Subject: Framework tender, rack-moving robots for our rolling stock works

Dear colleagues,

We are a state railway, and our overhaul works move parts between stores and benches on wheel-less racks. Fitters lose hours pushing them about on pallet trucks. We want an indoor factory transport robot that backs under a rack, lifts it, drives off and sets it down. We expect to call off 300 a year.

A loaded rack weighs up to 150 kg. Its underside is 360 mm above the floor, with 620 mm clear between the legs, and it is 600 mm long. Its centre of mass may lie 100 mm ahead of or behind the middle. Lifted feet must clear the floor by 40 mm, within 20 s.

The robot may be 850 mm long and 1,250 mm high with its load raised, and should turn on the spot, without a rack, inside 950 mm. It should weigh under 80 kg. Our floors are dry, dusty concrete with 5% ramps and 10 mm door sills, which it must cross laden at creeping speed. We need 0.9 m/s on the level and 6 hours per charge, driving half the time.

People work all round it. It must see to the front and sides, and behind when backing. Without power it must stop within 1 m and hold on the ramp. Stop buttons must be in reach from either side and from above, and hands must not be crushed when the load comes down. Fitters give orders on a touch screen 800 to 1,200 mm above the floor. Someone will lean on it: allow 250 N.

Our docks exist. They serve 25.6 V packs through two sprung contacts on the centre line, 96 and 124 mm above the floor.

Our own fitters will do repairs with hand tools, so batteries and wheels must come out without stripping the machine. Bids above 9,000 euros each, delivered, will be excluded.

Regards,
Works Procurement

The designer's answer:

## What the rack and the floor ask

I budget 65 kg for the robot, so it weighs 215 kg laden, or 2,109 N. A 5% ramp takes 105 N and rolling, at 0.02, another 42 N: 147 N at the tyres.

The lowered deck stands at 320 mm, 40 under the rack. A stroke of 100 then lifts the feet 60. The screen stands at the front of the deck and rises with it, so the rack sits behind it. The rack's middle falls 10 mm behind the drive axle, and its centre of mass between 90 ahead and 110 behind.

## Main choices

| Question | Option | At the brief's limits | Result |
|---|---|---|---|
| Keeping the tyres down | Six wheels in a rigid frame | Front castors on a 10 mm sill lift the drive wheels about 5.6 mm | No drive |
| | Sprung drive wheels | 147 N at a friction of 0.4 needs 368 N of spring, 58% of the empty weight, and a load adds nothing | Light on its castors when empty |
| | Drive wheel and rear castor on a rocker | Tyre load grows with the payload | Chosen |
| Lifting | Upright actuator | 249 mm between floor plate and deck; a 75 mm stroke unit is 270 long when shut | Doesn't fit |
| | Four synchronised screws | Fits, but needs four screws, nuts and guides | Loses on price |
| | Scissors, one actuator | One bought drive, flat links | Chosen |

## Rockers instead of springs

Each rocker turns on one 20 mm shaft, 150 mm behind the drive axle. The body stands on this shaft and the front castors. The payload's centre never passes behind the shaft, so its weight alone can't lift the nose.

With the weight over the axle, the shaft takes 60% and the tyres 49% of that: about 30% of the total. Going astern the castors turn round and the share falls to 23%. The worst case is a rack loaded 100 mm forward, going astern: 384 N on the tyres, so the ramp asks a friction of 147 / 384 = 0.38.

A 10 mm sill under a tyre turns its rocker about 3 degrees against the body: 2.5 from 10 mm over 232, and 0.5 as the body dips the other way. Buffers stop it at 3.5. The most loaded castor carries about 61 kg of its 75.

## Drive and brakes

| | Needed | At hand |
|---|---|---|
| Torque per wheel on the ramp | 147 N x 0.0825 m / 2 = 6.1 N m | 9 N m rated, 20 peak |
| Speed | 0.9 m/s | 127 rpm on a 165 mm tyre = 1.1 m/s |
| Holding on the ramp | 105 N | 2 x 16 N m / 0.0825 m = 388 N |

Bought hub motors hold bearings, encoder and spring-applied brake in one unit, which saves a gearbox and its housing. The axle lies in a half-round seat under the arm. A plate with four M8 screws grips its flat, so the wheel comes out from below.

## A scissor that isn't pushed along its track

Lowered, the 310 mm links lie at only 5.2 degrees. Rack, deck, mast and links weigh about 1,650 N. Pushing the rollers along would take 1,650 N / tan 5.2 = 18 kN. Instead the actuator stands at about 44 degrees and pushes up near the links' front ends. It travels 70 mm for the deck's 100, nearly evenly, so it needs 1,650 / 0.7 = 2.4 kN of its 6 kN. At 5 mm/s the deck rises in 14 s. The screw locks itself.

The lower rollers press upward, about 460 N each with a centred load and 700 N with it 100 mm behind. Their tracks are therefore bolted through the base into seats on the front bulkhead. An outer link then sees 700 N x 155 mm over 1,250 mm3 at its centre hole: 87 MPa.

## Deck and mast

The deck is 8 mm aluminium. The payload at mid-span gives 1,500 x 293 / 4 over 5,160 mm3, or 21 MPa. In steel it would weigh 14 kg more and use up the mass limit.

A 250 N push at the screen puts 155 N m into the mast's foot. The front screws pull about 1.0 kN each, 17 mm from the middle of the folded tab. Over a 20 mm strip of 5 mm plate that is 210 MPa, hence S355.

## Seeing and stopping

One lidar hangs in a slot across the nose, where the walls leave it about 240 degrees. Two depth cameras look out below it and one looks down from the mast. A small solid-state lidar covers 120 degrees astern, at less cost than a second scanner.

Three stop buttons, one on each side of the head and one on its top, each open two loops. Either loop cuts the drives and sets the brakes. On the flanks, buttons would sit about 200 mm up and under a carried rack, and nobody should stoop under a load to stop it. Inside the mast no hand could turn their nuts; the head is open at the back until it is screwed on. The gap under the deck's rim closes to 23 mm, and a 5 mm safety edge runs round in it. Pressed, it stops the lowering and the deck rises 20 mm. It doesn't guard the rack's own feet, so the deck goes down only while a fitter holds the black button on the head, whose contact feeds the lowering relay. A bellows keeps dust and hands out of the links.

## Pieces for 300 a year

At this volume press tools don't pay, and the price limit points to flat blanks, bar and bought units.

| Pieces | Material | Process and what it asks |
|---|---|---|
| Frame | S235, 2 to 8 mm; arches DC01 | Laser, bend, weld, powder coat; shaft holes reamed after welding |
| Lift base | S235, 5 mm | Laser, countersink, tap, zinc |
| Links, rocker tails, axle clamps | S355, 8 mm | Laser, zinc; link holes reamed |
| Pins, rollers | 16MnCr5 | Turned, case hardened, ground |
| Swing arms, pivot blocks | 6061-T6 | Sawn bar, milled |
| Deck | 6061-T6, 8 mm | Laser, tapped, powder coat |
| Deck rim | 6063-T6 | Extruded, bent round |
| Covers | 5052, 2 mm | Laser, bend or roll |
| Nose | ABS, 3 mm | Pressure formed; 1.5 degrees of draft |
| Mast; foot | DC01, 1.5 mm; S355, 5 mm | Laser, bend, weld |
| Head bezel | ABS | Injection moulded |
| Windows, light diffusers | Acrylic | Routed |

Bought: hub motors, castors, actuator, battery, servo driver, computers, lidars, cameras, screen, bellows, safety edge, energy chain and buttons.

## Leads and power

The 25.6 V, 25 Ah pack feeds a power board with a 40 A fuse for the drives. The motor driver is limited to 35 A. Motor leads cross above the rockers' shaft and enter the hollow axles close to the arms. The mast's leads run through an energy chain to a socket in the deck, so the mast unplugs.

## Building and repairing it

1. Weld and coat the frame; fit front castors, shaft, power board, driver and actuator.
2. Slide on the rockers, then clamp the wheels from below.
3. Fit cameras, nose and front shelf.
4. Bolt in the scissors, built on the bench, and pin the actuator.
5. Fit flanks, rear panel, battery and top plate.
6. Fit the lift's top frame, drop the deck on its two dowels, then fit the mast.

The battery slides out behind a hatch with two screws. The rear panel drops off once its two lower screws are out, and bares the fuses.

## Check against the brief

| Target | Verdict |
|---|---|
| 150 kg rack | Met by calculation: the actuator gives 2.4 of its 6 kN, and the worst castor bears 61 of its 75 kg on the level |
| Under 360, between 620 | Met: 320 and 504 mm |
| 40 mm under the feet, 20 s | Met: 60 mm, 14 s |
| Length 850, height 1,250 | Met: 750 and 1,120 raised |
| Turning circle 950 | Met: about 840 |
| Under 80 kg | 65 budgeted; a tally of pieces comes nearer 71, which leaves 9 for scanners, rocker lock and props; their mass has to be worked out, and the whole to be weighed |
| 0.9 m/s, 5% ramp | Speed met: 1.1 m/s; ramp torque met, but a grip of 0.38 on dusty concrete is to be tested |
| 10 mm sill, laden, creeping | **Missed**: about 5 mm expected at 0.3 m/s; 10 mm needs 0.8 to 1 m/s |
| Stop in 1 m without power | 0.46 m ahead if the tyres hold all 388 N; near 0.8 astern at worst on the level, at a grip of 0.5; astern down the ramp, where the controller allows 0.6 m/s, 215 x 0.6² / (2 x (0.5 x 384 - 105)) + 0.06 = 0.5 m; to be tested |
| Hold on the ramp | Brakes give 388 N against 105; tyre grip to be tested |
| 6 hours | 640 Wh allows 107 W on average; to be tested |
| View all round | **Missed** in part: a strip beside each flank lies between the views of both lidars |
| Stop buttons | One on each side of the head, about 960 mm up and 250 - 108 = 142 mm in from the flank, and one on its top, all ahead of the rack; their reach from beside a carried rack is to be tested |
| Hands when the load comes down | **Missed** in part: the safety edge guards the deck's rim, to be tested, but nothing guards the rack's own feet. The deck goes down only while a fitter holds a button on the head; his view of all four feet is to be tested, and unattended set-down is lost. The feet need guards: may we add them to your racks? |
| Screen height | Met: about 900 to 1,080 mm over the stroke |
| 250 N at the screen | **Missed** for steadiness: the body rocks above about 110 N. Foot 210 MPa by hand, perhaps 270 locally; to be tested |
| Docks | Met: strips at 96 and 124 mm |
| Repair with hand tools | Battery met. A wheel comes out from below with the robot raised, but its leads must be unplugged behind the rear panel and drawn out; to be tested |
| 9,000 euros | Not costed: pieces, work and delivery must be priced before we bid; served by one lift actuator, hub motors and no press tools, but strained by two safety-rated scanners and the props |

Besides the rack's unguarded feet, three weak spots remain. The sill is the price of putting so much weight on the castors. We ask the buyer: may wedges lie on both sides of each sill? At 10 mm / 5% = 200 mm long, they make it a 5% ramp, which the robot climbs if its grip holds. A push above roughly 110 N at the head rocks the body on to its buffers. With its wheels blocked, the empty robot could tip: 250 N x 0.94 m = 235 N m, against 150 to 185, depending on how the rear castors stand, and only 638 N x 0.19 m = 121 sideways. A lock must hold the rockers at standstill, at whatever angle the floor leaves them; its drive and fit have to be worked out. Wider wheels can't cure the tipping: even at 80 kg, with the screen 100 mm lower but the deck up, 235 N m / 785 N = 0.30 m from the middle to each tyre's centre is too wide for the rack's legs. At every halt clear of a rack, props must therefore reach the floor 250 N x 1.04 m / 638 N = 0.41 m from the centre of mass on every side; their fit, and how they spare people's toes, have to be worked out. Lastly, the lidars don't see close beside the flanks and are not safety-rated scanners, so protection of people needs its own assessment before use. Two safety-rated scanners at opposite corners must replace them, see all round and cut the drives; their fit, their view past the rack's legs and their price have to be worked out.

Not yet in the model that follows:

- Scanners, rocker lock, props and guards for the racks' feet: no release without them.
- Wedges: these hold up only routes with sills.

design.py (build123d, millimetres) builds the pieces and their assembly, and ends with product, the parts list, where each made piece names the folder of its shop programs. Its other words: bodies: what moves as one, the first standing still; joins: how the copies of a body hold; joints: a tree, each at 0 in the pose drawn; stops: copies that meet at the end of a range; loops: pins that close a linkage; rolls: how it runs on the floor; cables: drawn only; order: each copy with the way it comes from, and how far; show: about six seconds of the product at work; along: threaded on before the wire is fixed; slings: cloth or cord fast to two bodies; carries: the load of its use; yearly: how many are made in a year; spec: the ratings, loads, sizes and flows of such a product; drives: what moves each axis; tools: tool points with their payload. Part 1 of 4:

FILE: design.py
"""Factory transport robot: two hub motors, four castors, a scissor lift under the deck, and a screen on a mast.

The robot faces -y; +x is its own left. The origin lies on the floor.
"""
import math
from functools import cache

from build123d import *


def sin(degrees):
    return math.sin(math.radians(degrees))


def cos(degrees):
    return math.cos(math.radians(degrees))


def tan(degrees):
    return math.tan(math.radians(degrees))


def both(*points):
    """The points on the robot's right, then their mirror images on its left."""
    return [(side * x, *rest) for side in SIDES for x, *rest in points]


def grid(x, y, across, along):
    """The corners of a rectangle about x, y."""
    return [(x + i * across / 2, y + k * along / 2) for i in SIDES for k in SIDES]


def at(origin, z_dir, x_dir=None):
    return Plane(origin, x_dir=x_dir, z_dir=z_dir).location


SIDES = RIGHT, LEFT = -1, 1
UP, DOWN, AHEAD, ASTERN = (0, 0, 1), (0, 0, -1), (0, -1, 0), (0, 1, 0)
ON_FLOOR = (Align.CENTER, Align.CENTER, Align.MIN)
HANGING = (Align.CENTER, Align.CENTER, Align.MAX)
CLEAR = {3: 3.4, 4: 4.5, 5: 5.5, 6: 6.6, 8: 9}  # clearance holes
CLINCH = {3: (4.2, 6.3, 1.5), 4: (5.4, 7.9, 2), 5: (6.4, 8.7, 2), 6: (8.7, 11, 4)}  # hole, body and height of self-clinching nuts
LEAD_IN, CENTRE_DEPTH, DRILL_POINT = 0.5, 2, 0.3
SEAM = 0.3
EDGE_BREAK = 0.3  # on the covers' cut edges that a hand meets; not drawn

# Outline in plan, and the levels of the body
HALF_W, FRONT, REAR, CORNER_R, BOW_R = 250, -363, 358, 76, 1200
CORNER_X = HALF_W - CORNER_R
BOW_ANGLE = math.degrees(math.asin(CORNER_X / (BOW_R - CORNER_R)))
FRONT_CORNER_Y, REAR_CORNER_Y = FRONT + BOW_R - (BOW_R - CORNER_R) * cos(BOW_ANGLE), REAR - CORNER_R
SKIRT, LEDGE, PLATEAU, ROOF, BELT, TOP, DECK = 58, 84, 132, 185, 260, 280, 320

# Running gear
AXLE_Y, WHEEL_X, WHEEL_D, WHEEL_W = 20, 194, 165, 48
AXLE_Z, AXLE_D, AXLE_FLAT = WHEEL_D / 2, 16, 6
CASTOR_X, CASTOR_Y, CASTOR_H, CASTOR_D, CASTOR_TRAIL = 180, -238, 100, 75, 30
CASTOR_BOLTS, CASTOR_W, CASTOR_HUB, CASTOR_T, RACE_H = (61.5, 51.5), 25, 32, 2.5, 9
CASTOR_ROOM, TAIL_ROOM = 67, 72  # radius that the floor plate leaves round a front castor, and round a rear one, which rises

# A rocker on each side joins the drive wheel to the rear castor. The body stands on the front castors and on the rockers' shaft, which lies so far aft
# that the rated load's centre may lie 215 behind the drive axle, and that full torque doesn't lift the nose. The tyres carry 31% of the laden weight:
# at 0.3 m/s the robot climbs a 10 mm step empty, and a 5 mm one laden
TAIL_X, TAIL_Y = 172, REAR_CORNER_Y  # the rear castors
ARM_X, ARM_W, ARM_H, ARM_YS, ARM_SWING = 138, 40, 35, (-45, 188), 3.5  # the swing keeps all wheels down on a 10 mm step, or at the foot of a 5 degree ramp
ARM_REACH = 150
PIVOT_Y, PIVOT_Z = AXLE_Y + ARM_REACH, CASTOR_H - ARM_H / 2
CLAMP_L, CLAMP_BOLTS, CLAMP_GAP, ARM_STEP_Y, ARM_STEP_R = 52, (23, 32), 0.5, 50, 2
ARM_STEP = AXLE_Z - AXLE_FLAT + CLAMP_GAP
TAIL_BOLTS_Y, TAIL_TAP, TAIL_FRONT, TAIL_PAD = 134, 19, 108, (78, 70)
SHAFT_D, SHAFT_PLAY, SHAFT_BUSH, SHIM = 20, 0.05, (23, 10, 30, 1.5), (28, 1)  # bush: outside, length, flange and its thickness
SHAFT_KEEPER = 7, 5  # width and depth of a hole that leaves the shaft its end play
BUFFER_YS, BUFFER_D, BUFFER_H, BUFFER_EDGE, BUFFER_STUD, STOP_TAB = (-32, 230), 20, 10, 2, 6, (34, 30)

# Welded frame
COVER_T, FRAME_T, THICK_T, MID_T = 2, 3, 8, 5
FLOOR_Z, FLOOR_INSET = SKIRT + COVER_T, 5
FLOOR_TOP, FRAME_TOP, HALVING = FLOOR_Z + FRAME_T, 227, 131
WALL_X, FRAME_X, FLANGE = 116, 210, 28
FRONT_BULKHEAD_Y, MID_BULKHEAD_Y, REAR_BULKHEAD_Y = -137, 84, 249
BRIDGE_X, BRIDGE_W = 219, 72
EAR_R, KEEL_H = 14, 12
FLOOR_RIB_Y, FLOOR_RIB = 196, (120, 20)
WALL_HEEL, WING_Z, TUNNEL = (234, 92), 121, (84, 68, 94)  # the rear castors swing and rise behind the heel and under the wings
BULKHEAD_BACK, PANEL_IN = REAR_BULKHEAD_Y + FRAME_T, REAR - COVER_T
ARCH_LINE = [(TAIL_X - TAIL_ROOM, FLOOR_TOP), (WALL_X + 4, WALL_HEEL[1]), (WALL_X + 4, WING_Z)]  # the side of a rear wheel arch
ARCH_T, ARCH_FOOT, ARCH_GAP = 1.5, 12, 2
CORNER_POST, CORNER_LEG_L, CORNER_POST_Z = (34, 18, 186), 124, 156  # its width along the panel, its leg's, and its height
CORNER_BOLT_X, CORNER_BOLT_ZS = 139, [CORNER_POST_Z + 70 * k for k in (-1, 0, 1)]
SHELF_BOLTS = both((100, -190), (100, -155))
BASE_BOLTS = both((100, -35), (100, 25))
BASE_REAR_BOLTS = both((52, 266), (197, 266))
BATTERY_Y, BATTERY_W, BATTERY_H, BATTERY_X = 168, 132, 91, (-85.5, 243.5)
TRAY_T, TRAY_TAB, TRAY_LIP = 2, 21, (60, 82)  # the plug of a pack that is upside down meets the lip, and the hatch won't shut
BATTERY_PLUG, BATTERY_PLUG_Z, DOCK_BOLT, DOCK_L = (30, 16, 8), 24, 23, 24
BATTERY_Z = HALVING + TRAY_T

# Scissor lift
STROKE, DECK_T, LIFT_TOP_T = 100, 8, 4
BASE_TOP, DECK_UNDER = FRAME_TOP + MID_T, DECK - DECK_T
LIFT_TOP_Z = DECK_UNDER - LIFT_TOP_T
FIXED_Y, TRACK_Y, CLUSTER_OUT, CLUSTER_IN, CLUSTER = 157, -136, 185, 119, (27, 37)
BLOCK_D, BLOCK_H, BLOCK_L, TRACK_L, PIN_HEIGHT, BLOCK_TAP = 45, 40, 52, 70, 24, 9.5
LINK_L, LINK_W, LINK_GAP = 310, 32, 1.2
SCISSOR_X = (CLUSTER_OUT + CLUSTER_IN) / 2
INNER_X, OUTER_X = SCISSOR_X - (LINK_GAP + THICK_T) / 2, SCISSOR_X + (LINK_GAP + THICK_T) / 2
INNER_FACE, OUTER_FACE = INNER_X - THICK_T / 2 - LINK_GAP, OUTER_X + THICK_T / 2 + LINK_GAP
BLOCK_BOLTS = grid(CLUSTER_OUT - OUTER_FACE, 0, *CLUSTER)
BLOCK_TIES, TIE_TAP = [(CLUSTER_OUT - OUTER_FACE, way * 9) for way in SIDES], 8
TRACK_HOLES, TRACK_SEAT = [(CLUSTER_OUT - OUTER_FACE, way * CLUSTER[1] / 2) for way in SIDES], (2 * (FRAME_X - CLUSTER_OUT), 60)
TRACK_BOLTS = both(*[(CLUSTER_OUT, TRACK_Y + y) for _, y in TRACK_HOLES])
DOWELS, DOWEL_D, DOWEL_L, DOWEL_HOLE = both((156, 50)), 5, 8, (5.2, 4.5)
LOW_Z, HIGH_Z = BASE_TOP + PIN_HEIGHT, LIFT_TOP_Z - PIN_HEIGHT
LINK_ANGLE = math.degrees(math.asin((HIGH_Z - LOW_Z) / LINK_L))
INNER = at((0, FIXED_Y, LOW_Z), (-1, 0, 0), (0, -cos(LINK_ANGLE), sin(LINK_ANGLE)))
OUTER = at((0, FIXED_Y, HIGH_Z), (-1, 0, 0), (0, -cos(LINK_ANGLE), -sin(LINK_ANGLE)))
PIN_D, BUSH_D, PIN_PLAY, PIN_PRESS, PIN_HEAD, PIN_COLLAR, PIN_TIP, END_PLAY = 12, 14, 0.03, 0.03, 3, 3, 1.5, 0.3
WELDED_PLAY = 0.8
PIVOT_SEAT, LINK_SEAT, HEAD_SINK_D = 16, THICK_T - LEAD_IN, 19
GROOVE_D, GROOVE_W, SHAFT_GROOVE_W = {10: 9.6, 12: 11.5, 20: 19}, 1.1, 1.3  # DIN 471
ROLLER_D, ROLLER_W, ROLLER_HUB, NEEDLE_D = 22, 10, (19, 1.5), 16  # the bore takes an HK1210
TRACK_SLOT, TRACK_RUN, TRACK_DEPTH = 22.3, 34, 14
LONG_GRIP, CENTRE_GRIP = THICK_T + LINK_GAP + BLOCK_D - PIN_HEAD + END_PLAY, 2 * (THICK_T + END_PLAY) + LINK_GAP
SHIM_X = ARM_X + ARM_W / 2 + SHAFT_BUSH[3]
SHAFT_GRIP = SHIM_X + SHIM[1] + END_PLAY
SHAFT_END = SHAFT_GRIP + SHAFT_GROOVE_W + 2
ROLLER_GRIP = THICK_T + ROLLER_HUB[1] + ROLLER_W + END_PLAY
TUBE_AT, TUBE_W, TUBE_H, TUBE_WALL, TUBE_R = 234, 40, 20, 3, 4
TUBE_VENTS = [(0, -TUBE_H / 2, side * 130) for side in SIDES]
FORK_GAP, EYE_D, ROD_EYE, ANCHOR = 29, 10, (324, -17), Vector(0, 30, 80)
EYE_GRIP, KEEPER_AT, KEEPER_NOTCH = FORK_GAP + 2 * MID_T + WELDED_PLAY, 9.5, 7.4
ROD_END = (INNER * Pos(*ROD_EYE)).position
ACTUATOR = at(ANCHOR, ROD_END - ANCHOR, (ANCHOR - ROD_END).cross(Vector(1, 0, 0)))
ACTUATOR_SHUT, ACTUATOR_STROKE, ACTUATOR_GLAND = 270, 75, (-41.4, 0, 13)
PADS, PAD_H = both((CLUSTER_IN, TRACK_Y - 14), (CLUSTER_OUT, FIXED_Y + 14)), LIFT_TOP_Z - BLOCK_H - BASE_TOP
SENSOR_X, SENSOR_YS, SENSOR_L, SENSOR_GAP, SENSOR_SLOT = 124, (78, 100), 36, 1.5, (6, 8.4)
SENSOR_BOLTS, BRACKET_YS, BRACKET_TOP = [(100, 54), (100, 70)], (46, 112), 294
RAISED_ANGLE = math.degrees(math.asin((HIGH_Z - LOW_Z + STROKE) / LINK_L))
# The inner link covers both sensors on its way. Its upper edge leaves the first as the deck lands, its lower edge the second at full stroke.
SENSORS = [(y, LOW_Z + (FIXED_Y - y) * tan(angle) + edge * LINK_W / 2 / cos(angle)) for y, angle, edge in zip(SENSOR_YS, (LINK_ANGLE, RAISED_ANGLE), (1, -1))]

# Deck, top plate and bellows
OVERHANG, RIM_H, RIM_TOP, DECK_INSET, RIM_LEDGE, RIM_GAP = 2, 15, 7, 8, 4, 1
DECK_BOLTS = [p for x, y in both((CLUSTER_IN, TRACK_Y), (CLUSTER_OUT, FIXED_Y)) for p in grid(x, y, *CLUSTER)]
BELLOWS_BOLTS = both((188, -270), (188, -135), (188, 5), (188, 268))
RIB_BOLTS, RIB_L, RIB_W, RIB_T, RIB_HEEL = [(x, FIXED_Y) for x in (-117, 0, 117)], 270, 25, 3, 14.5
DECK_SPARE_HOLE = 0, -135
COAMING_X, COAMING_Y, COAMING_TOP, COAMING_FLANGE = 213, 317, 292, 18
BELLOWS_INSET, PLEAT, FOLDS, CLOTH_T, HEM_T, HEM_W = 13, 22, 3, 0.6, 3, 26  # the lower hem includes its hook-and-loop tape
BELLOWS_HOLE = 4.8  # ISO 273 coarse for M4, as the frame's farthest holes lie 656 apart
EDGE, EDGE_INSET, EDGE_JOINT_X, EYELET_Z, EYELET_D = (8, 5), 2, 45, 306.5, 5  # the safety edge under the rim, and its lead's way in

# Covers
NOSE_T, NOSE_DRAFT, NOSE_BLEND, SLOPE_RUN, SLOT_Y = 3, 1.5, 2, 43, -50
SLOT_WALL, SLOT_WALL_R = [(HALF_W + 0.5, -68), (135, -245), (35, -275)], 60
FACET_TURN, FACET_LEAN, FACET_X, PROW_Y, CHEEK_TURN, CHEEK_LEAN = 19, 18, 134, FRONT + 2, 31, 35
WINDOW_AT, WINDOW, WINDOW_LAP, WINDOW_FLANGE = (74, 32), (82, 24), 3, 1.5
NOSE_BLOCK = 20, 20, LEDGE - NOSE_T - FLOOR_TOP
NOSE_BOLTS = both((105, -339), (236.3, -120))
CAMERA, CAMERA_BOLTS, CAMERA_BACK, CAMERA_STAND_W = (78, 20, 14), 45, 20, 60
LIDAR_Y, LIDAR_BASE, LIDAR_BOLTS = -325, 50, grid(0, -325, 40, 40)
BAND_END_Y, SHELF_T, COVER_FLANGE, COVER_BOLT = -268, 3, 24, 12
SHELF_TOP, RAIL_Z = ROOF + SHELF_T, BELT + 2 * COVER_T
LIGHT_INSET, LIGHT_T, LIGHT_X, LIGHT_YS, RAIL_W = 2.5, 10, 128, (-226, 246), 20
POSTS, POST_D, POST_TAP = both((103, -323)), 12, 12
FLANK_TOP_YS, FLANK_LOW_YS, FLANK_FLANGE_END = (-195, 10, 215), (-25, 80, 180), 208
REAR_BOLT_X = 80
RAIL_BOLTS = both(*[(HALF_W - COVER_BOLT, y) for y in FLANK_TOP_YS]) + both((REAR_BOLT_X, REAR - COVER_BOLT))
SKIRT_BOLTS = both(*[(HALF_W - COVER_BOLT - 2, y) for y in FLANK_LOW_YS]) + both((REAR_BOLT_X, REAR - COVER_BOLT - 2))
STOP_HOLE, START_HOLE, PANEL_T = 16.5, 19.5, 2.5
HATCH, HATCH_Z, HATCH_GAP, HATCH_BOLT = (170, 96), 178, 1, 78
HATCH_PAD, HATCH_PAD_Y, HATCH_PAD_T = (70, 22, 3), 50, 6  # the battery squeezes the foam to 4.5

# Rear panel and electrics
STRIP, STRIP_ZS, STRIP_BOLT_X, CARRIER, CARRIER_BOLTS = (150, 14, 3), (96, 124), 55, (190, 62, 8), (174, 46)
CARRIER_Z = sum(STRIP_ZS) / 2
SLEEVE_D, STRIP_WASHER, LUG_T, LUG_L = 6, (9, 3.2, 0.8), 0.8, 15
FAN_AT, FAN_PITCH, SPEAKER_AT, SPEAKER_PITCH = (80, 205), 50, (-80, 205), 42
SWITCH_AT, SOCKET_AT = (20, 225), (-22, 225)
REAR_LIDAR_Z, REAR_LIDAR, REAR_LIDAR_EAR_X, REAR_LIDAR_EAR_T = 168, (38, 38, 24), 25, 5
DRIVER_AT, DRIVER, DRIVER_PITCH = (125, 172.5), (150, 97, 31), (140, 76)
POWER_AT, POWER_BOARD, POWER_HOLES = (-35, 158), (160, 120), [(x, y) for x in (-75, 0, 75) for y in (-55, 55)]
COMPUTER_AT, COMPUTER, COMPUTER_PITCH = (-168, -243), (104, 116, 40), (84, 106)
CONTROL_AT, CONTROL_BOARD, CONTROL_HOLES = (162, -255), (100, 80), grid(0, 0, 90, 70)
BOARD_T, SPACER_H, STUD_H, PLUG_H, MAIN_FUSE_AT = 1.6, 8, 10, 8, (44, 30)
POWER_PLUGS = {"battery": (68, 22), "drives": (-66, 22), "lift": (-56, -51), "computer": (18, -51), "link": (-22, -51), "monitor": (-19, -41),
               "dock": (38, -51), "charger": (58, -51), "switch": (62, -2), "fan": (-42, 52), "speaker": (26, 52),
               "right light": (42, 52), "left light": (-58, 52), "left brake": (-72, 5), "right brake": (-72, -4)}
CONTROL_PLUGS = {"link": (-21, 33), "monitor": (12, 33), "can": (34, 33), "battery": (28, 23), "computer": (-44, 11),
                 "lower limit": (-44, -10), "upper limit": (44, 5), "lights": (44, -10), "head": (-28, -33), "head stop": (-12, -33), "start": (4, -33),
                 "sound": (20, -33)}
AERIALS, GROMMET_AT, GROMMET_HOLE, BATTERY_GROMMET = both((175, -215)), (-40, -225), 20, (-160, 172)
CLIP_ZS, LOOM_W, LOOM_ZS, LOOM_T, LOOM_BOLTS = (480, 700), 72, (360, 720), 1.5, both((30, 380), (30, 700))

# Energy chain from the shelf to the lift's top frame, and the socket that the mast's leads plug into
CHAIN_OUTSIDE, CHAIN_INSIDE, CHAIN_R, CHAIN_LINKS, CHAIN_PITCH = (37, 15), (30, 10.3), 28, 12, 20
CHAIN_Y, CHAIN_EAR_T, CHAIN_FOOT_X, CHAIN_HEAD_X = -278, 5, 34, 24
CHAIN_ZS = SHELF_TOP + CHAIN_OUTSIDE[1] / 2, LIFT_TOP_Z - CHAIN_OUTSIDE[1] / 2
CHAIN_LEG = (CHAIN_LINKS * CHAIN_PITCH - math.pi * CHAIN_R - (CHAIN_ZS[1] - CHAIN_ZS[0] - 2 * CHAIN_R)) / 2
CHAIN_BOLT_Y, CHAIN_WALL = CHAIN_Y - CHAIN_PITCH / 2, (CHAIN_OUTSIDE[0] - CHAIN_INSIDE[0]) / 2
MAST_SOCKET_Y, MAST_SOCKET, MAST_SOCKET_X, MAST_SOCKET_DROP, MAST_PLUG_H = -315, (44, 12, 16), 30, 11, 28  # shroud: width, depth, height
TONGUE_X, TONGUE_Y = 38, MAST_SOCKET_Y - 7

# Mast and head
MAST_W, MAST_FRONT, MAST_D, MAST_T = 133, -346, 42, 1.5
HOOD_Z, HOOD_OUT, HOOD_WINDOW = 831, 33, (108, 33)
FOOT_W, FOOT_D, FOOT_T, FOOT_H, FOOT_R, FOOT_BOLT_X = 192, 70, 5, 46, 8, 86  # a shove of 250 N at the head gives 270 MPa in it
FOOT_SLOTS, FOOT_HOLES = both((FOOT_BOLT_X, MAST_FRONT + 14), (FOOT_BOLT_X, MAST_FRONT + 39)), both((FOOT_BOLT_X, MAST_FRONT + 62))
HEAD_W, HEAD_H, HEAD_D, HEAD_R, HEAD_TILT, HEAD_DRAFT, HEAD_BACK_T = 178, 143, 39, 18, 26, 1, 2
HEAD = at((0, MAST_FRONT - 37, 879), (0, -cos(HEAD_TILT), sin(HEAD_TILT)), (1, 0, 0))
HOOD = at((0, MAST_FRONT - HOOD_OUT / 2, HOOD_Z + HOOD_OUT / 2), (0, -1, -1), (1, 0, 0))
SCREEN, SCREEN_Y, SCREEN_R, GLASS_T, VIEW = (165, 94), 67, 5, 2, (157, 87)
DISPLAY, DISPLAY_Y, LEDGE_BACK = (165, 100, 5.7), SCREEN_Y + 3, 4  # standard 7 inch module, lit 154.2 x 85.9, its driver ledge on top
BUTTON_X, BUTTON_DEPTH, SIDE_STOP_Y = 36, 23, 100
OPENING_WS, OPENING_DEPTH = (114, 110), 12  # in the chin: its widths at the back and at its lip, and the lip's depth behind the face
HEAD_POSTS, BOSS_TOP, CARRIER_T, PILLAR_H = both((76, 12), (76, HEAD_H - 12)), 10.5, 1.5, 25
TABLET_HOLES, TABLET_Y = grid(0, 66, 82, 48), 66
HOOD_CAMERA = HOOD * Pos(0, 0, -4.5)
HOOD_ARM_BOLTS, HEAD_CABLE_HOLES = both((18, 46)), both((44, 42))


# ---------------------------------------------------------------- shared sketches

@cache
def plan(inset=0):
    """The body's outline: straight flanks and rear, a bowed front, round corners."""
    with BuildSketch() as outline:
        with Locations((0, FRONT + BOW_R)):
            Circle(BOW_R - inset)
        with Locations((0, REAR - inset)):
            Rectangle(2 * (HALF_W - inset), 1000, align=(Align.CENTER, Align.MAX), mode=Mode.INTERSECT)
        fillet(outline.vertices(), CORNER_R - inset)
    return outline.sketch


def area(x0, x1, y0, y1, radius=0):
    with BuildSketch() as patch:
        with Locations(((x0 + x1) / 2, (y0 + y1) / 2)):
            if radius:
                RectangleRounded(abs(x1 - x0), abs(y1 - y0), radius)
            else:
                Rectangle(abs(x1 - x0), abs(y1 - y0))
    return patch.sketch


def border(outer, inner, *limits):
    """The part of the body's outline between two insets that lies in an area."""
    with BuildSketch() as band:
        add(plan(outer))
        add(plan(inner), mode=Mode.SUBTRACT)
        add(area(*limits), mode=Mode.INTERSECT)
    return band.sketch


def bent(points, t):
    """The section of a sheet t thick that lies left of a line, bent to an inside radius of t."""
    line = [Vector(p) for p in points]
    lefts = [Vector(0, 0, 1).cross(b - a).normalized() for a, b in zip(line, line[1:])]
    far = [p + (a + b) * t / (1 + a.dot(b)) for p, a, b in zip(line, lefts[:1] + lefts, lefts + lefts[-1:])]
    with BuildSketch() as section:
        Polygon(*line, *far[::-1], align=None)
        for near_corner, far_corner, a, b in zip(line[1:], far[1:], lefts, lefts[1:]):
            outside, inside = (near_corner, far_corner) if a.cross(b).Z > 0 else (far_corner, near_corner)
            fillet(section.vertices().sort_by_distance(inside)[0], t)
            fillet(section.vertices().sort_by_distance(outside)[0], 2 * t)
    return section.sketch


def symmetric(half):
    """An outline from its left half, listed counterclockwise."""
    with BuildSketch() as outline:
        Polygon(*half, *[(-x, y) for x, y in half[::-1]], align=None)
    return outline.sketch


def across(y):
    """The upright plane at y, with x and z as its coordinates; it faces ahead."""
    return Plane.XZ.offset(-y)


# ---------------------------------------------------------------- welded frame

def make_floor():
    with BuildPart() as floor:
        with BuildSketch():
            add(plan(FLOOR_INSET))
            for side in SIDES:
                add(area(side * (WALL_X + 2), side * 300, -420, CASTOR_Y + CASTOR_ROOM + 1, 10), mode=Mode.SUBTRACT)  # castors swivel here
                add(area(side * TAIL_X, side * 300, TAIL_Y - TAIL_ROOM, 420), mode=Mode.SUBTRACT)
                add(area(side * (TAIL_X - TAIL_ROOM), side * 300, TAIL_Y, 420), mode=Mode.SUBTRACT)
                add(area(side * (WALL_X + 0.2), side * (WHEEL_X + 30), AXLE_Y - 88, AXLE_Y + 88, 3), mode=Mode.SUBTRACT)
                add(area(side * (WALL_X + 0.2), side * (SHAFT_END + 2), AXLE_Y, ARM_YS[1] + 3, 3), mode=Mode.SUBTRACT)
            for castor, room in (((CASTOR_X, CASTOR_Y), CASTOR_ROOM), ((TAIL_X, TAIL_Y), TAIL_ROOM)):
                with Locations(*both(castor)):
                    Circle(room, mode=Mode.SUBTRACT)
            with Locations(*SKIRT_BOLTS):
                Circle(CLINCH[4][0] / 2, mode=Mode.SUBTRACT)
            with Locations((0, PIVOT_Y)):  # the screw that keeps the rockers' shaft from turning
                Circle(CLINCH[5][0] / 2, mode=Mode.SUBTRACT)
            with Locations(*NOSE_BOLTS, *camera_foot_bolts()):
                Circle(CLEAR[4] / 2, mode=Mode.SUBTRACT)
        extrude(amount=FRAME_T)
    return floor.part


@cache
def make_left_wall():
    """Its outer face is x = 0."""
    front, rear = CASTOR_Y + BRIDGE_W / 2, REAR_BULKHEAD_Y
    behind, bend = FRONT_BULKHEAD_Y + FRAME_T, 2 * FRAME_T
    with BuildPart() as wall:
        with BuildSketch(Plane.YZ):
            Polygon((front - BRIDGE_W - 12, FLOOR_TOP), (WALL_HEEL[0], FLOOR_TOP), (rear, WALL_HEEL[1]),
                    (rear, HALVING), (MID_BULKHEAD_Y, HALVING), (MID_BULKHEAD_Y, FRAME_TOP - bend), (behind + 0.2, FRAME_TOP - bend),
                    (behind + 0.2, HALVING), (FRONT_BULKHEAD_Y - 0.2, HALVING), (FRONT_BULKHEAD_Y - 0.2, ROOF - bend), (front, ROOF - bend),
                    (front, CASTOR_H), (front - BRIDGE_W, CASTOR_H), align=None)
            # The motor's cable swings here, and the actuator's pin and its keeper screw go straight through
            add(area(AXLE_Y - 13, ANCHOR.Y + KEEPER_AT + 9, 0, AXLE_Z + 20, 12), mode=Mode.SUBTRACT)
            add(area(-5, 65, 130, 200, 12), mode=Mode.SUBTRACT)
            add(area(-120, -78, 90, 200, 12), mode=Mode.SUBTRACT)
            with Locations((PIVOT_Y, PIVOT_Z)):
                Circle(SHAFT_D / 2, mode=Mode.SUBTRACT)
        extrude(amount=-FRAME_T)
        for top, start, end in ((ROOF, front, FRONT_BULKHEAD_Y - 6), (FRAME_TOP, behind + 6, MID_BULKHEAD_Y - 6)):
            with BuildSketch(across(end)):
                add(bent([(0, top - 10), (0, top), (-FLANGE, top)], FRAME_T))
            extrude(amount=end - start)
        for bolts, top, d in ((SHELF_BOLTS, ROOF, CLINCH[5][0]), (BASE_BOLTS, FRAME_TOP, CLINCH[6][0]), (SENSOR_BOLTS, FRAME_TOP, 6)):
            with Locations(*[(x - WALL_X, y, top) for x, y in bolts if x > 0]):
                Hole(d / 2, FRAME_T)
    return wall.part


def make_right_wall():
    with BuildPart() as wall:
        add(mirror(make_left_wall(), Plane.YZ, mode=Mode.PRIVATE))
    return wall.part


def bulkhead_outline():
    """It straddles both walls, and its wings carry the lift."""
    inside = WALL_X - FRAME_T - 0.2
    return symmetric([(inside, FLOOR_TOP), (inside, HALVING), (WALL_X + 0.2, HALVING), (WALL_X + 0.2, HALVING - 14), (WALL_X + 8, HALVING - 14),
                      (FRAME_X, FRAME_TOP - 14), (FRAME_X, FRAME_TOP)])


def make_front_bulkhead():
    with BuildPart() as bulkhead:
        with BuildSketch(across(0)):
            add(bulkhead_outline())
            add(area(-84, 84, ROOF + 3, 300, 12), mode=Mode.SUBTRACT)  # the actuator and the cables pass here
            add(area(-84, 84, 88, 155, 15), mode=Mode.SUBTRACT)
            for side in SIDES:  # the tracks' seats are let in flush
                add(area(side * (FRAME_X - TRACK_SEAT[0]), side * 300, FRAME_TOP - THICK_T, 300), mode=Mode.SUBTRACT)
        extrude(amount=-FRAME_T)
    return bulkhead.part


def make_track_seat():
    with BuildPart() as seat:
        with BuildSketch():
            RectangleRounded(*TRACK_SEAT, 5)
            with Locations(*[(0, y) for _, y in TRACK_HOLES]):
                Circle(3, mode=Mode.SUBTRACT)
        extrude(amount=-THICK_T)
    return seat.part


def make_mid_bulkhead():
    with BuildPart() as bulkhead:
        with BuildSketch(across(0)):
            add(bulkhead_outline())
            for side in SIDES:
                add(area(side * 36, side * 100, 72, 200, 10), mode=Mode.SUBTRACT)
            add(area(-12, 12, 92, 150, 10), mode=Mode.SUBTRACT)  # for the actuator's lead and gearbox
        extrude(amount=-FRAME_T)
    return bulkhead.part


def power_bolts():
    return [(POWER_AT[0] - x, POWER_AT[1] + y) for x, y in POWER_HOLES]


def make_rear_bulkhead():
    """It closes the walls' rear ends; its wings reach over the rear castors."""
    with BuildPart() as bulkhead:
        with BuildSketch(Plane.YZ):
            add(bent([(FLANGE, FRAME_TOP), (0, FRAME_TOP), (0, FLOOR_TOP)], FRAME_T))
        extrude(amount=FRAME_X, both=True)
        with BuildSketch(across(0)):
            Polygon((FRAME_X, FLOOR_TOP), (FRAME_X, WING_Z), *ARCH_LINE[::-1], align=None)
            mirror(about=Plane.YZ)
            add(area(-TUNNEL[0], *TUNNEL, 8))  # the harness passes under the power board
            with Locations(BATTERY_GROMMET):
                Circle(GROMMET_HOLE / 2)
            with Locations(*grid(*DRIVER_AT, *DRIVER_PITCH)):
                Circle(CLINCH[4][0] / 2)
            with Locations(*power_bolts()):
                Circle(1.5)
        extrude(amount=-FRAME_T, mode=Mode.SUBTRACT)
        with Locations(*[(x, y - REAR_BULKHEAD_Y, FRAME_TOP) for x, y in BASE_REAR_BOLTS]):
            Hole(CLINCH[6][0] / 2, FRAME_T)
    return bulkhead.part


@cache
def make_left_arch():
    """It walls the rear castor's well off from the power board and the driver, and its roof backs the flank's corner."""
    with BuildPart() as arch:
        with BuildSketch(across(BULKHEAD_BACK)):
            add(bent([(ARCH_LINE[0][0] - ARCH_FOOT, FLOOR_TOP), *ARCH_LINE, (HALF_W, WING_Z)], ARCH_T))
        extrude(amount=BULKHEAD_BACK - PANEL_IN + 2 * FRAME_T)
        extrude(plan(COVER_T + ARCH_GAP), FRAME_TOP, dir=UP, mode=Mode.INTERSECT)
    return arch.part


def make_right_arch():
    with BuildPart() as arch:
        add(mirror(make_left_arch(), Plane.YZ, mode=Mode.PRIVATE))
    return arch.part


def make_corner_post():
    """The left one, level about z = 0; turned over, it serves the right. The flank's end is screwed to it, and the rear panel laps on it."""
    (wide, deep, high), heel = CORNER_POST, ARCH_LINE[-1][0] - ARCH_T - FRAME_T
    with BuildPart() as post:
        with BuildSketch():
            add(bent([(heel + wide, PANEL_IN), (heel, PANEL_IN), (heel, PANEL_IN - deep)], FRAME_T))
        extrude(amount=high / 2, both=True)
        with BuildSketch(across(PANEL_IN)):  # its leg ends above the arch's slope
            add(area(heel - 1, heel + 3 * FRAME_T, CORNER_LEG_L / 2, high))
            mirror(about=Plane.XZ)
        extrude(amount=deep, mode=Mode.SUBTRACT)
        with Locations(*[at((CORNER_BOLT_X, PANEL_IN, z - CORNER_POST_Z), ASTERN) for z in CORNER_BOLT_ZS]):
            Hole(CLINCH[4][0] / 2, FRAME_T)
    return post.part


def make_castor_bridge():
    with BuildPart() as bridge:
        with BuildSketch():
            RectangleRounded(2 * BRIDGE_X, BRIDGE_W, 6)
            with Locations((-CASTOR_X, 0), (CASTOR_X, 0)):
                with GridLocations(*CASTOR_BOLTS, 2, 2):
                    Circle(4, mode=Mode.SUBTRACT)
        extrude(amount=THICK_T)
    return bridge.part


def make_battery_tray():
    half, end, lip = BATTERY_W / 2 + 1 + TRAY_T, HALF_W - COVER_T, BATTERY_X[0] - TRAY_T
    with BuildPart() as tray:
        with BuildSketch(Plane.YZ.offset(-WALL_X)):
            add(bent([(-half, 62), (-half, 0), (half, 0), (half, 62)], TRAY_T))
        extrude(amount=end - 2 * TRAY_T + WALL_X)
        with BuildSketch(Plane.XY.offset(HATCH_Z - HALVING - 15)):  # tabs for the hatch
            add(bent([(end - 10, half - TRAY_T), (end, half - TRAY_T), (end, half - TRAY_T + TRAY_TAB)], TRAY_T))
            mirror(about=Plane.XZ)
        extrude(amount=30)
        extrude(area(-WALL_X, lip + 8, -TRAY_LIP[0] / 2 - 4, TRAY_LIP[0] / 2 + 4), TRAY_T, mode=Mode.SUBTRACT)
        with BuildSketch(Plane.XZ):  # the battery stops on this lip, which carries its connector
            add(bent([(lip, TRAY_LIP[1]), (lip, 0), (lip + 10, 0)], TRAY_T))
        extrude(amount=TRAY_LIP[0] / 2, both=True)
        with BuildSketch(Plane.YZ.offset(lip)):
            with Locations((0, TRAY_T + BATTERY_PLUG_Z)):
                RectangleRounded(BATTERY_PLUG[0] + 4, BATTERY_PLUG[1] + 4, 2)
        extrude(amount=TRAY_T, mode=Mode.SUBTRACT)
        with Locations(*[at((BATTERY_X[0], side * DOCK_BOLT, TRAY_T + BATTERY_PLUG_Z), (1, 0, 0)) for side in SIDES]):
            CounterSinkHole(CLEAR[3] / 2, 3.36, TRAY_T, 90)
        with Locations(*[at((end, side * HATCH_BOLT, HATCH_Z - HALVING), (1, 0, 0)) for side in SIDES]):
            Hole(CLINCH[3][0] / 2, TRAY_T)
    return tray.part


def make_floor_rib():
    """It stands out from the wall, under the rocker's tail, and holds up the floor's edge and the flank."""
    long, high = FLOOR_RIB
    with BuildPart() as rib:
        with BuildSketch(Plane.XZ):
            Polygon((0, 0), (long, 0), (long, high / 2), (long / 2, high), (0, high), align=None)
        extrude(amount=FRAME_T / 2, both=True)
    return rib.part


def make_stop_tab():
    """It stands out from the wall over one of the rocker's buffers."""
    with BuildPart() as tab:
        with BuildSketch() as outline:
            add(area(0, STOP_TAB[0], -STOP_TAB[1] / 2, STOP_TAB[1] / 2))
            fillet(outline.vertices().group_by(Axis.X)[-1], 5)
        extrude(amount=MID_T)
    return tab.part


def make_anchor_ear():
    """Its keel runs on to the front bulkhead, so that the actuator doesn't press on the bare floor."""
    front, rear, low = FRONT_BULKHEAD_Y + FRAME_T - ANCHOR.Y, MID_BULKHEAD_Y - ANCHOR.Y, FLOOR_TOP - ANCHOR.Z
    with BuildPart() as ear:
        with BuildSketch(Plane.YZ) as outline:
            add(area(-EAR_R, rear, low, EAR_R))
            add(area(front, 0, low, low + KEEL_H))
            fillet(outline.vertices().sort_by_distance((-EAR_R, EAR_R))[0], EAR_R)
            fillet(outline.vertices().sort_by_distance((-EAR_R, low + KEEL_H))[0], 4)
            chamfer([outline.vertices().sort_by_distance((end, low))[0] for end in (front, rear)], 5)
            Circle(EYE_D / 2 + 0.1, mode=Mode.SUBTRACT)
            with Locations((KEEPER_AT, 0)):
                Circle(2, mode=Mode.SUBTRACT)
        extrude(amount=MID_T / 2, both=True)
    return ear.part


# ---------------------------------------------------------------- rockers

def make_swing_arm():
    """The pivot's axis is x. The motor's axle is clamped under its front, and the tail is screwed on its rear."""
    top, step = ARM_H / 2, ARM_STEP - PIVOT_Z
    with BuildPart() as arm:
        with Locations((0, ARM_YS[0] - PIVOT_Y, 0)):
            Box(ARM_W, ARM_YS[1] - ARM_YS[0], ARM_H, align=(Align.CENTER, Align.MIN, Align.CENTER))
        Cylinder(SHAFT_BUSH[0] / 2, ARM_W, rotation=(0, 90, 0), mode=Mode.SUBTRACT)
        chamfer(arm.edges().filter_by(GeomType.CIRCLE), LEAD_IN)
        with BuildSketch(Plane.YZ):
            add(area(ARM_YS[0] - PIVOT_Y - 5, ARM_STEP_Y - PIVOT_Y, -ARM_H, step, ARM_STEP_R))
            with Locations((-ARM_REACH, AXLE_Z - PIVOT_Z - AXLE_D)):  # seat of the motor's axle
                SlotCenterToCenter(2 * AXLE_D, AXLE_D, rotation=90)
        extrude(amount=ARM_W, both=True, mode=Mode.SUBTRACT)
        with Locations(*grid(0, -ARM_REACH, *CLAMP_BOLTS)):
            Hole(4)
        with Locations(*grid(0, TAIL_BOLTS_Y - PIVOT_Y, *CLAMP_BOLTS)), Locations((0, 0, top)):
            Hole(4, TAIL_TAP)
            Hole(3.4, TAIL_TAP + 2)
        with Locations((0, BUFFER_YS[0] - PIVOT_Y, top)):
            Hole(3, BUFFER_STUD + 2)
            Hole(2.5, BUFFER_STUD + 3.6)
    return arm.part


def make_rocker_tail():
    """The left one, in place but for its height; turned over, it serves the right."""
    inner, outer = ARM_X - ARM_W / 2, ARM_X + ARM_W / 2
    (pad_in, pad_front), _, _, (pad_out, pad_rear) = grid(TAIL_X, TAIL_Y, *TAIL_PAD)
    with BuildPart() as tail:
        with BuildSketch() as outline:
            Polygon((inner, TAIL_FRONT), (outer + 6, TAIL_FRONT), (outer + 28, TAIL_BOLTS_Y), (pad_out, pad_front), (pad_out, pad_rear), (pad_in, pad_rear),
                    (pad_in, pad_front), (inner, BUFFER_YS[1] + BUFFER_D / 2), align=None)
            fillet(outline.vertices(), 6)
            for points, d in ((grid(ARM_X, TAIL_BOLTS_Y, *CLAMP_BOLTS), CLEAR[8]), (grid(TAIL_X, TAIL_Y, *CASTOR_BOLTS), 8), ([(ARM_X, BUFFER_YS[1])], 6)):
                with Locations(*points):
                    Circle(d / 2, mode=Mode.SUBTRACT)
        extrude(amount=THICK_T / 2, both=True)
    return tail.part


def make_rocker_shaft():
    """It slides by hand through both walls, and carries a rocker on each end. A screw's tip stands in the hole in its underside."""
    with BuildPart() as shaft:
        Cylinder((SHAFT_D - SHAFT_PLAY) / 2, 2 * SHAFT_END)
        chamfer(shaft.edges().filter_by(GeomType.CIRCLE), 2 * LEAD_IN)
        with Locations(*[(0, 0, side * (SHAFT_GRIP + SHAFT_GROOVE_W / 2)) for side in SIDES]):
            Cylinder(SHAFT_D, SHAFT_GROOVE_W, mode=Mode.SUBTRACT)
            Cylinder(GROOVE_D[SHAFT_D] / 2, SHAFT_GROOVE_W)
        add(at((-SHAFT_D / 2, 0, 0), (1, 0, 0)) * blind_hole(*SHAFT_KEEPER), mode=Mode.SUBTRACT)
    return shaft.part


def make_axle_clamp():
    with BuildPart() as clamp:
        with BuildSketch():
            RectangleRounded(ARM_W, CLAMP_L, 5)
            with GridLocations(*CLAMP_BOLTS, 2, 2):
                Circle(CLEAR[8] / 2, mode=Mode.SUBTRACT)
        extrude(amount=THICK_T)
    return clamp.part


def centre_hole(z):
    """For the lathe's and the grinder's centre, in an end that faces down."""
    with BuildPart() as cone:
        with Locations((0, 0, z)):
            Cone(CENTRE_DEPTH * tan(30), 0, CENTRE_DEPTH, align=ON_FLOOR)
    return cone.part


def blind_hole(d, depth):
    """What a twist drill takes out, from z = 0 upward."""
    with BuildPart() as hole:
        Cylinder(d / 2, depth, align=ON_FLOOR)
        with Locations((0, 0, depth)):
            Cone(d / 2, 0, DRILL_POINT * d, align=ON_FLOOR)
    return hole.part


def ring(outer, inner, height):
    with BuildPart() as part:
        Cylinder(outer / 2, height, align=ON_FLOOR)
        Hole(inner / 2)
    return part.part


# ---------------------------------------------------------------- scissor lift

def base_block_bolts():
    return [p for x, y in both((CLUSTER_OUT, TRACK_Y), (CLUSTER_IN, FIXED_Y)) for p in grid(x, y, *CLUSTER)]


def make_lift_base():
    with BuildPart() as base:
        with BuildSketch():
            add(area(-FRAME_X, FRAME_X, -178, REAR_BULKHEAD_Y + FLANGE, 10))
            add(area(-86, 86, -220, 110, 20), mode=Mode.SUBTRACT)
            add(area(-86, 86, 150, 240, 20), mode=Mode.SUBTRACT)
            for side in SIDES:
                add(area(side * 138, side * 260, -92, 70, 20), mode=Mode.SUBTRACT)
                add(area(side * 115, side * 185, 200, 240, 15), mode=Mode.SUBTRACT)
            for points, d in ((BASE_BOLTS + BASE_REAR_BOLTS + TRACK_BOLTS, CLEAR[6]), (PADS, 6), (SENSOR_BOLTS, 4)):
                with Locations(*points):
                    Circle(d / 2, mode=Mode.SUBTRACT)
        extrude(amount=MID_T)
        with Locations(*[at((x, y, 0), DOWN) for x, y in base_block_bolts()]):
            CounterSinkHole(CLEAR[5] / 2, 5.6, counter_sink_angle=90)
    return base.part


def upper_blocks():
    return [block_place(*p) for p in both((CLUSTER_IN, TRACK_Y, LIFT_TOP_Z)) + both((CLUSTER_OUT, FIXED_Y, LIFT_TOP_Z))]


def tie_bolts():
    return [tuple((place * Pos(*p)).position)[:2] for place in upper_blocks() for p in BLOCK_TIES]


def harness_bolts():
    return both((CHAIN_HEAD_X, CHAIN_BOLT_Y)) + both((MAST_SOCKET_X, MAST_SOCKET_Y))


def make_lift_top():
    """It holds the four upper blocks in place for the deck, which drops on its two dowels. Its tongue carries the chain's head and the mast's socket."""
    front, arm_in, arm_out, rear = TRACK_Y - TRACK_L / 2 - 2, INNER_FACE, 170, FIXED_Y + BLOCK_L / 2 + 4
    with BuildPart() as top:
        with BuildSketch() as outline:
            add(symmetric([(TONGUE_X, TONGUE_Y), (TONGUE_X, front - 40), (TONGUE_X + 40, front), (arm_in + 4, front), (arm_out, TRACK_Y + 36), (arm_out, FIXED_Y - 70),
                           (FRAME_X, FIXED_Y - 30), (FRAME_X, rear), (OUTER_FACE - 4, rear), (arm_in, FIXED_Y - 22)]))
            add(symmetric([(INNER_FACE - BLOCK_D - 20, front + 32), (INNER_FACE - BLOCK_D, TRACK_Y + TRACK_L / 2), (arm_in, TRACK_Y + 76), (arm_in, FIXED_Y - 50)]),
                mode=Mode.SUBTRACT)
            fillet(outline.vertices(), 4)
            add(area(-MAST_SOCKET[0] / 2 - SEAM, MAST_SOCKET[0] / 2 + SEAM, FRONT, MAST_SOCKET_Y + MAST_SOCKET[1] / 2 + SEAM, 2), mode=Mode.SUBTRACT)
            for points, d in ((DECK_BOLTS, CLEAR[5]), (DOWELS, DOWEL_D)):
                with Locations(*points):
                    Circle(d / 2, mode=Mode.SUBTRACT)
        extrude(amount=-LIFT_TOP_T)
        with Locations(*tie_bolts(), *harness_bolts()):
            CounterSinkHole(CLEAR[4] / 2, 4.48, counter_sink_angle=90)
    return top.part


def block_blank(length):
    """It is screwed down by its face z = 0; the link runs beside its face x = 0."""
    with BuildPart() as block:
        Box(BLOCK_D, length, BLOCK_H, align=(Align.MIN, Align.CENTER, Align.MIN))
        with Locations(*BLOCK_BOLTS):
            Cylinder(2.5, BLOCK_TAP, align=ON_FLOOR, mode=Mode.SUBTRACT)
            Cylinder(2.1, BLOCK_TAP + 1.3, align=ON_FLOOR, mode=Mode.SUBTRACT)
        with Locations(*BLOCK_TIES):  # for the lift's top frame
            Cylinder(2, TIE_TAP, align=ON_FLOOR, mode=Mode.SUBTRACT)
            Cylinder(1.65, TIE_TAP + 1.1, align=ON_FLOOR, mode=Mode.SUBTRACT)
    return block.part


def make_pivot_block():
    with BuildPart() as block:
        add(block_blank(BLOCK_L))
        with Locations(at((BLOCK_D, 0, PIN_HEIGHT), (1, 0, 0))):  # the pin's head is sunk, to clear coaming and bellows
            CounterBoreHole(PIN_D / 2, HEAD_SINK_D / 2, PIN_HEAD)
        chamfer([rim for rim in block.edges(Select.LAST).filter_by(GeomType.CIRCLE) if rim.radius < PIN_D / 2 + 0.1], LEAD_IN)
    return block.part


def make_roller_track():
    with BuildPart() as track:
        add(block_blank(TRACK_L))
        with BuildSketch(Plane.YZ):
            with Locations((0, PIN_HEIGHT)):
                SlotCenterToCenter(TRACK_RUN, TRACK_SLOT)
        extrude(amount=TRACK_DEPTH, mode=Mode.SUBTRACT)
        chamfer(track.faces().sort_by(Axis.X)[0].inner_wires()[0].edges(), LEAD_IN)
        with Locations(*TRACK_HOLES):
            Hole(CLEAR[6] / 2)
    return track.part


def link(centre_bore):
    """From the fixed pivot at the origin to the roller's pin."""
    with BuildPart() as bar:
        with BuildSketch():
            with Locations((LINK_L / 2, 0)):
                SlotCenterToCenter(LINK_L, LINK_W)
            for x, d in ((0, BUSH_D), (LINK_L / 2, centre_bore), (LINK_L, PIN_D)):
                with Locations((x, 0)):
                    Circle(d / 2, mode=Mode.SUBTRACT)
        extrude(amount=THICK_T / 2, both=True)
    return bar.part


def make_inner_link():
    return link(PIN_D)


def make_outer_link():
    return link(BUSH_D)


def make_cross_tube():
    with BuildPart() as tube:
        with BuildSketch():
            RectangleRounded(TUBE_W, TUBE_H, TUBE_R)
            RectangleRounded(TUBE_W - 2 * TUBE_WALL, TUBE_H - 2 * TUBE_WALL, TUBE_R - TUBE_WALL, mode=Mode.SUBTRACT)
        extrude(amount=INNER_X - THICK_T / 2, both=True)
        with Locations(*[at(vent, AHEAD) for vent in TUBE_VENTS]):  # the plating bath drains here
            Hole(2, TUBE_WALL)
    return tube.part

def make_rod_ear():
    """The origin is the cross tube's axis. Its throat arches over the actuator's end cap."""
    x, y, half = ROD_EYE[0] - TUBE_AT, ROD_EYE[1], TUBE_W / 2
    with BuildPart() as ear:
        with BuildSketch() as outline:
            Polygon((TUBE_R - half, -TUBE_H / 2), (TUBE_R - half, -24), (half + 12, -30), (x - 26, y + 3), (x - 8, y - 8), (x, y), (x + 5, y + 12),
                    (x - 22, TUBE_H / 2 + 2), (half, TUBE_H / 2 - TUBE_R), (half, -TUBE_H / 2), align=None)
            for corner in ((half + 12, -30), (x - 26, y + 3), (x - 22, TUBE_H / 2 + 2)):
                fillet(outline.vertices().sort_by_distance(corner)[0], 10)
            with Locations((x, y)):
                Circle(EAR_R)
                Circle(EYE_D / 2 + 0.1, mode=Mode.SUBTRACT)
            with Locations((x - KEEPER_AT, y)):
                Circle(2, mode=Mode.SUBTRACT)
        extrude(amount=MID_T / 2, both=True)
    return ear.part


def pin(d, grip, seat=0):
    """A headed pin with a circlip groove; its head stands on z = 0, and the first `seat` of its shank is a press fit."""
    run = (d - PIN_PLAY) / 2
    with BuildPart() as part:
        Cylinder(d / 2 + PIN_COLLAR, PIN_HEAD, align=ON_FLOOR)
        Cylinder(run, grip + GROOVE_W + PIN_TIP, align=HANGING)
        rims = part.edges().filter_by(GeomType.CIRCLE).sort_by(Axis.Z)
        chamfer([rims[0], rims[-1]], LEAD_IN)
        if seat:
            Cylinder((d + PIN_PRESS) / 2, seat, align=HANGING)
        with Locations((0, 0, -grip), (0, 0, 0)):  # for the circlip, and the grinding wheel's run-out
            Cylinder(d / 2 + 1, GROOVE_W, align=HANGING, mode=Mode.SUBTRACT)
            Cylinder(GROOVE_D[d] / 2, GROOVE_W, align=HANGING)
        if grip > 2.5 * d:
            add(centre_hole(-grip - GROOVE_W - PIN_TIP), mode=Mode.SUBTRACT)
    return part.part


def make_pivot_pin():
    return pin(PIN_D, LONG_GRIP, PIVOT_SEAT)


def make_centre_pin():
    return pin(PIN_D, CENTRE_GRIP, LINK_SEAT)


def make_roller_pin():
    return pin(PIN_D, ROLLER_GRIP, LINK_SEAT)


def make_eye_pin():
    """It slides in by hand. A screw's head lies in its notch, so that it turns in the actuator's eye and not in the soft ears."""
    with BuildPart() as part:
        add(pin(EYE_D, EYE_GRIP))
        with Locations((KEEPER_AT, 0, 0)):
            Cylinder(KEEPER_NOTCH / 2, PIN_HEAD, align=ON_FLOOR, mode=Mode.SUBTRACT)
    return part.part


def make_roller():
    with BuildPart() as roller:
        Cylinder(ROLLER_D / 2, ROLLER_W, align=ON_FLOOR)
        chamfer(roller.edges().filter_by(GeomType.CIRCLE), LEAD_IN)
        Cylinder(ROLLER_HUB[0] / 2, ROLLER_W + ROLLER_HUB[1], align=ON_FLOOR)
        Hole(NEEDLE_D / 2)
        chamfer(roller.edges(Select.LAST).filter_by(GeomType.CIRCLE).sort_by(Axis.Z)[-1], LEAD_IN)
    return roller.part


def make_sensor_bracket():
    """The origin lies under the upright's outer face. Its slots set each end of the stroke."""
    with BuildPart() as bracket:
        with BuildSketch(across(BRACKET_YS[1])):
            add(bent([(-32, 0), (0, 0), (0, BRACKET_TOP - BASE_TOP)], FRAME_T))
        extrude(amount=BRACKET_YS[1] - BRACKET_YS[0])
        with Locations(*[(x - SENSOR_X, y) for x, y in SENSOR_BOLTS]):
            Hole(CLEAR[4] / 2)
        with BuildSketch(Plane.YZ):
            with Locations(*[(y, round(z) - BASE_TOP) for y, z in SENSORS]):
                SlotCenterToCenter(*SENSOR_SLOT, rotation=90)
        extrude(amount=-FRAME_T, mode=Mode.SUBTRACT)
    return bracket.part


# ---------------------------------------------------------------- deck

def make_deck_plate():
    with BuildPart() as plate:
        with BuildSketch():
            add(plan(DECK_INSET + 0.1))
            with Locations((0, MAST_SOCKET_Y)):  # the mast's socket stands up through it
                RectangleRounded(MAST_SOCKET[0] + 2, MAST_SOCKET[1] + 2, 4, mode=Mode.SUBTRACT)
            with Locations(*BELLOWS_BOLTS, *RIB_BOLTS, DECK_SPARE_HOLE, *FOOT_HOLES):
                Circle(2, mode=Mode.SUBTRACT)
            with Locations(*FOOT_SLOTS):
                Circle(2.5, mode=Mode.SUBTRACT)
        extrude(amount=-DECK_T)
        with Locations(*DECK_BOLTS):
            CounterSinkHole(CLEAR[5] / 2, 5.6, counter_sink_angle=90)
        add(copies(blind_hole(*DOWEL_HOLE), level(DOWELS, -DECK_T)), mode=Mode.SUBTRACT)
    return plate.part


def rim_section():
    """Inset from the body's outline, and height from the deck's top."""
    return [(-OVERHANG, -RIM_H), (DECK_INSET + RIM_LEDGE, -RIM_H), (DECK_INSET + RIM_LEDGE, -DECK_T), (DECK_INSET, -DECK_T),
            (DECK_INSET, 0), (RIM_TOP, 0), (-OVERHANG, -DECK_T)]


def make_deck_rim():
    with BuildPart() as rim:
        with BuildSketch(Plane((0, REAR, 0), AHEAD, (-1, 0, 0))):
            Polygon(*rim_section(), align=None)
        sweep(path=plan().wire())
        with Locations((0, REAR, 0)):  # its ends meet at the rear
            Box(RIM_GAP, 40, 40, mode=Mode.SUBTRACT)
    return rim.part


def make_deck_rib():
    with BuildPart() as rib:
        with BuildSketch(Plane.YZ):
            add(area(-RIB_HEEL, RIB_W - RIB_HEEL, 0, RIB_T))
            add(area(-RIB_HEEL, RIB_T - RIB_HEEL, 0, RIB_W))
        extrude(amount=RIB_L / 2, both=True)
        with Locations(*[(x, 0) for x, _ in RIB_BOLTS]):
            Hole(CLEAR[4] / 2)
    return rib.part


def make_top_plate():
    with BuildPart() as plate:
        with BuildSketch():
            add(plan(-OVERHANG))
            Rectangle(2 * (COAMING_X - COVER_T), 2 * (COAMING_Y - COVER_T), mode=Mode.SUBTRACT)
            with Locations(*RAIL_BOLTS, *POSTS):
                Circle(CLEAR[4] / 2, mode=Mode.SUBTRACT)
        extrude(amount=COVER_T)
    return plate.part


def coaming(half, notches=()):
    """An angle along x that stands on the top plate; its flange points ahead and carries the bellows."""
    high, bend = COAMING_TOP - TOP - COVER_T, COVER_T
    with BuildPart() as angle:
        with BuildSketch(Plane.YZ):
            add(bent([(COVER_T, 0), (COVER_T, high), (-COAMING_FLANGE, high)], COVER_T))
        extrude(amount=half, both=True)
        with BuildSketch(Plane.XY.offset(high)):
            Polygon((half - COAMING_FLANGE + 2 * bend, -COAMING_FLANGE), (half, -COAMING_FLANGE), (half, -2 * bend), align=None)
            mirror(about=Plane.YZ)
            for x in notches:  # for the screwdriver
                add(area(x - 6, x + 6, -COAMING_FLANGE, COVER_T))
        extrude(amount=-2 * COVER_T - 1, mode=Mode.SUBTRACT)
    return angle.part


def make_side_coaming():
    return coaming(COAMING_Y)


def make_end_coaming():
    return coaming(COAMING_X - COVER_T, [x for x, _ in POSTS])


# ---------------------------------------------------------------- nose

def facet(side):
    """The plane of one camera facet: its origin is the foot of the prow."""
    normal = (side * sin(FACET_TURN) * cos(FACET_LEAN), -cos(FACET_TURN) * cos(FACET_LEAN), sin(FACET_LEAN))
    return Plane((0, PROW_Y, LEDGE), (cos(FACET_TURN), side * sin(FACET_TURN), 0), normal)


def window_place(side):
    return facet(side).location * Pos(side * WINDOW_AT[0], WINDOW_AT[1])


@cache
def nose_form(inset, top):
    """The nose as a solid, `inset` inside its skin, run on past all its trimmed edges."""
    lean, below = math.degrees(math.atan2(SLOPE_RUN, PLATEAU - LEDGE)), 10
    low = SKIRT - below
    cheek = Plane((FACET_X, PROW_Y + FACET_X * tan(FACET_TURN), LEDGE),
                  z_dir=(-sin(CHEEK_TURN) * cos(CHEEK_LEAN), -cos(CHEEK_TURN) * cos(CHEEK_LEAN), sin(CHEEK_LEAN)))
    with BuildPart() as scoop:
        with Locations((0, FRONT, LEDGE - inset)):
            Box(HALF_W, 200, 100, align=(Align.MIN, Align.CENTER, Align.MIN))
        split(bisect_by=facet(LEFT).offset(-inset))
        split(bisect_by=cheek.offset(-inset))
        heel = scoop.vertices().sort_by_distance((FACET_X, PROW_Y + FACET_X * tan(FACET_TURN), LEDGE))[0]
        fillet([edge for edge in scoop.edges() if heel in edge.vertices()], NOSE_BLEND + inset)
    with BuildPart() as prow:
        with Locations((0, FRONT, low)):
            Box(FACET_X, 100, PLATEAU - inset - low, align=Align.MIN)
        split(bisect_by=facet(LEFT).offset(-inset), keep=Keep.BOTTOM)
    with BuildPart() as skirt:
        with BuildSketch(Plane.XY.offset(low)):
            add(plan(inset - below * tan(NOSE_DRAFT)))
        extrude(amount=top - low, taper=NOSE_DRAFT)
    with BuildPart() as form:
        with BuildSketch(Plane.XY.offset(low)):
            add(plan(inset / cos(lean) + (LEDGE - SKIRT) * tan(NOSE_DRAFT) - (LEDGE - low) * tan(lean)))
        extrude(amount=PLATEAU - inset - low, taper=lean)
        split(bisect_by=Plane.YZ)
        add(prow.part)
        add(scoop.part, mode=Mode.SUBTRACT)
        mirror(about=Plane.YZ)
        with BuildSketch(Plane.XY.offset(SKIRT)) as wall:  # back wall of the lidar's slot
            add(symmetric([*SLOT_WALL[::-1], (SLOT_WALL[0][0], 60)]))
            fillet(wall.vertices().filter_by_position(Axis.Y, FRONT, 0), SLOT_WALL_R)
            if inset:
                offset(amount=-inset)
        extrude(amount=top - SKIRT, taper=NOSE_DRAFT)
        add(skirt.part, mode=Mode.INTERSECT)
        back = [face for face in form.faces() if face.bounding_box().max.Z > top - 1 and face.center().Y < SLOT_WALL[0][1] and face.normal_at().Y < -0.3]
        fillet([edge for face in back for edge in face.edges() if edge.bounding_box().max.Z < PLATEAU + 1], NOSE_BLEND + inset)
    return form.part


def make_nose():
    with BuildPart() as nose:
        add(nose_form(0, ROOF + 12))
        add(nose_form(NOSE_T, ROOF + 9), mode=Mode.SUBTRACT)
        with Locations((0, SLOT_Y - SEAM, SKIRT)):
            Box(600, 400, ROOF - SEAM - SKIRT, align=(Align.CENTER, Align.MAX, Align.MIN), mode=Mode.INTERSECT)
        with BuildSketch(*[Plane(window_place(side)) for side in SIDES]):
            SlotOverall(*WINDOW)
        extrude(amount=NOSE_T + 1, both=True, mode=Mode.SUBTRACT)
    return nose.part


def make_nose_window():
    """Its face is z = 0; its flange is bonded behind the wall."""
    with BuildPart() as window:
        with BuildSketch():
            SlotOverall(WINDOW[0] - SEAM, WINDOW[1] - SEAM)
        extrude(amount=-NOSE_T - 0.1)
        with BuildSketch(Plane.XY.offset(-NOSE_T - 0.1)):
            SlotOverall(WINDOW[0] + 2 * WINDOW_LAP, WINDOW[1] + 2 * WINDOW_LAP)
        extrude(amount=-WINDOW_FLANGE)
    return window.part


def make_nose_block():
    with BuildPart() as block:
        Box(*NOSE_BLOCK, align=ON_FLOOR)
        Hole(2.5)
    return block.part
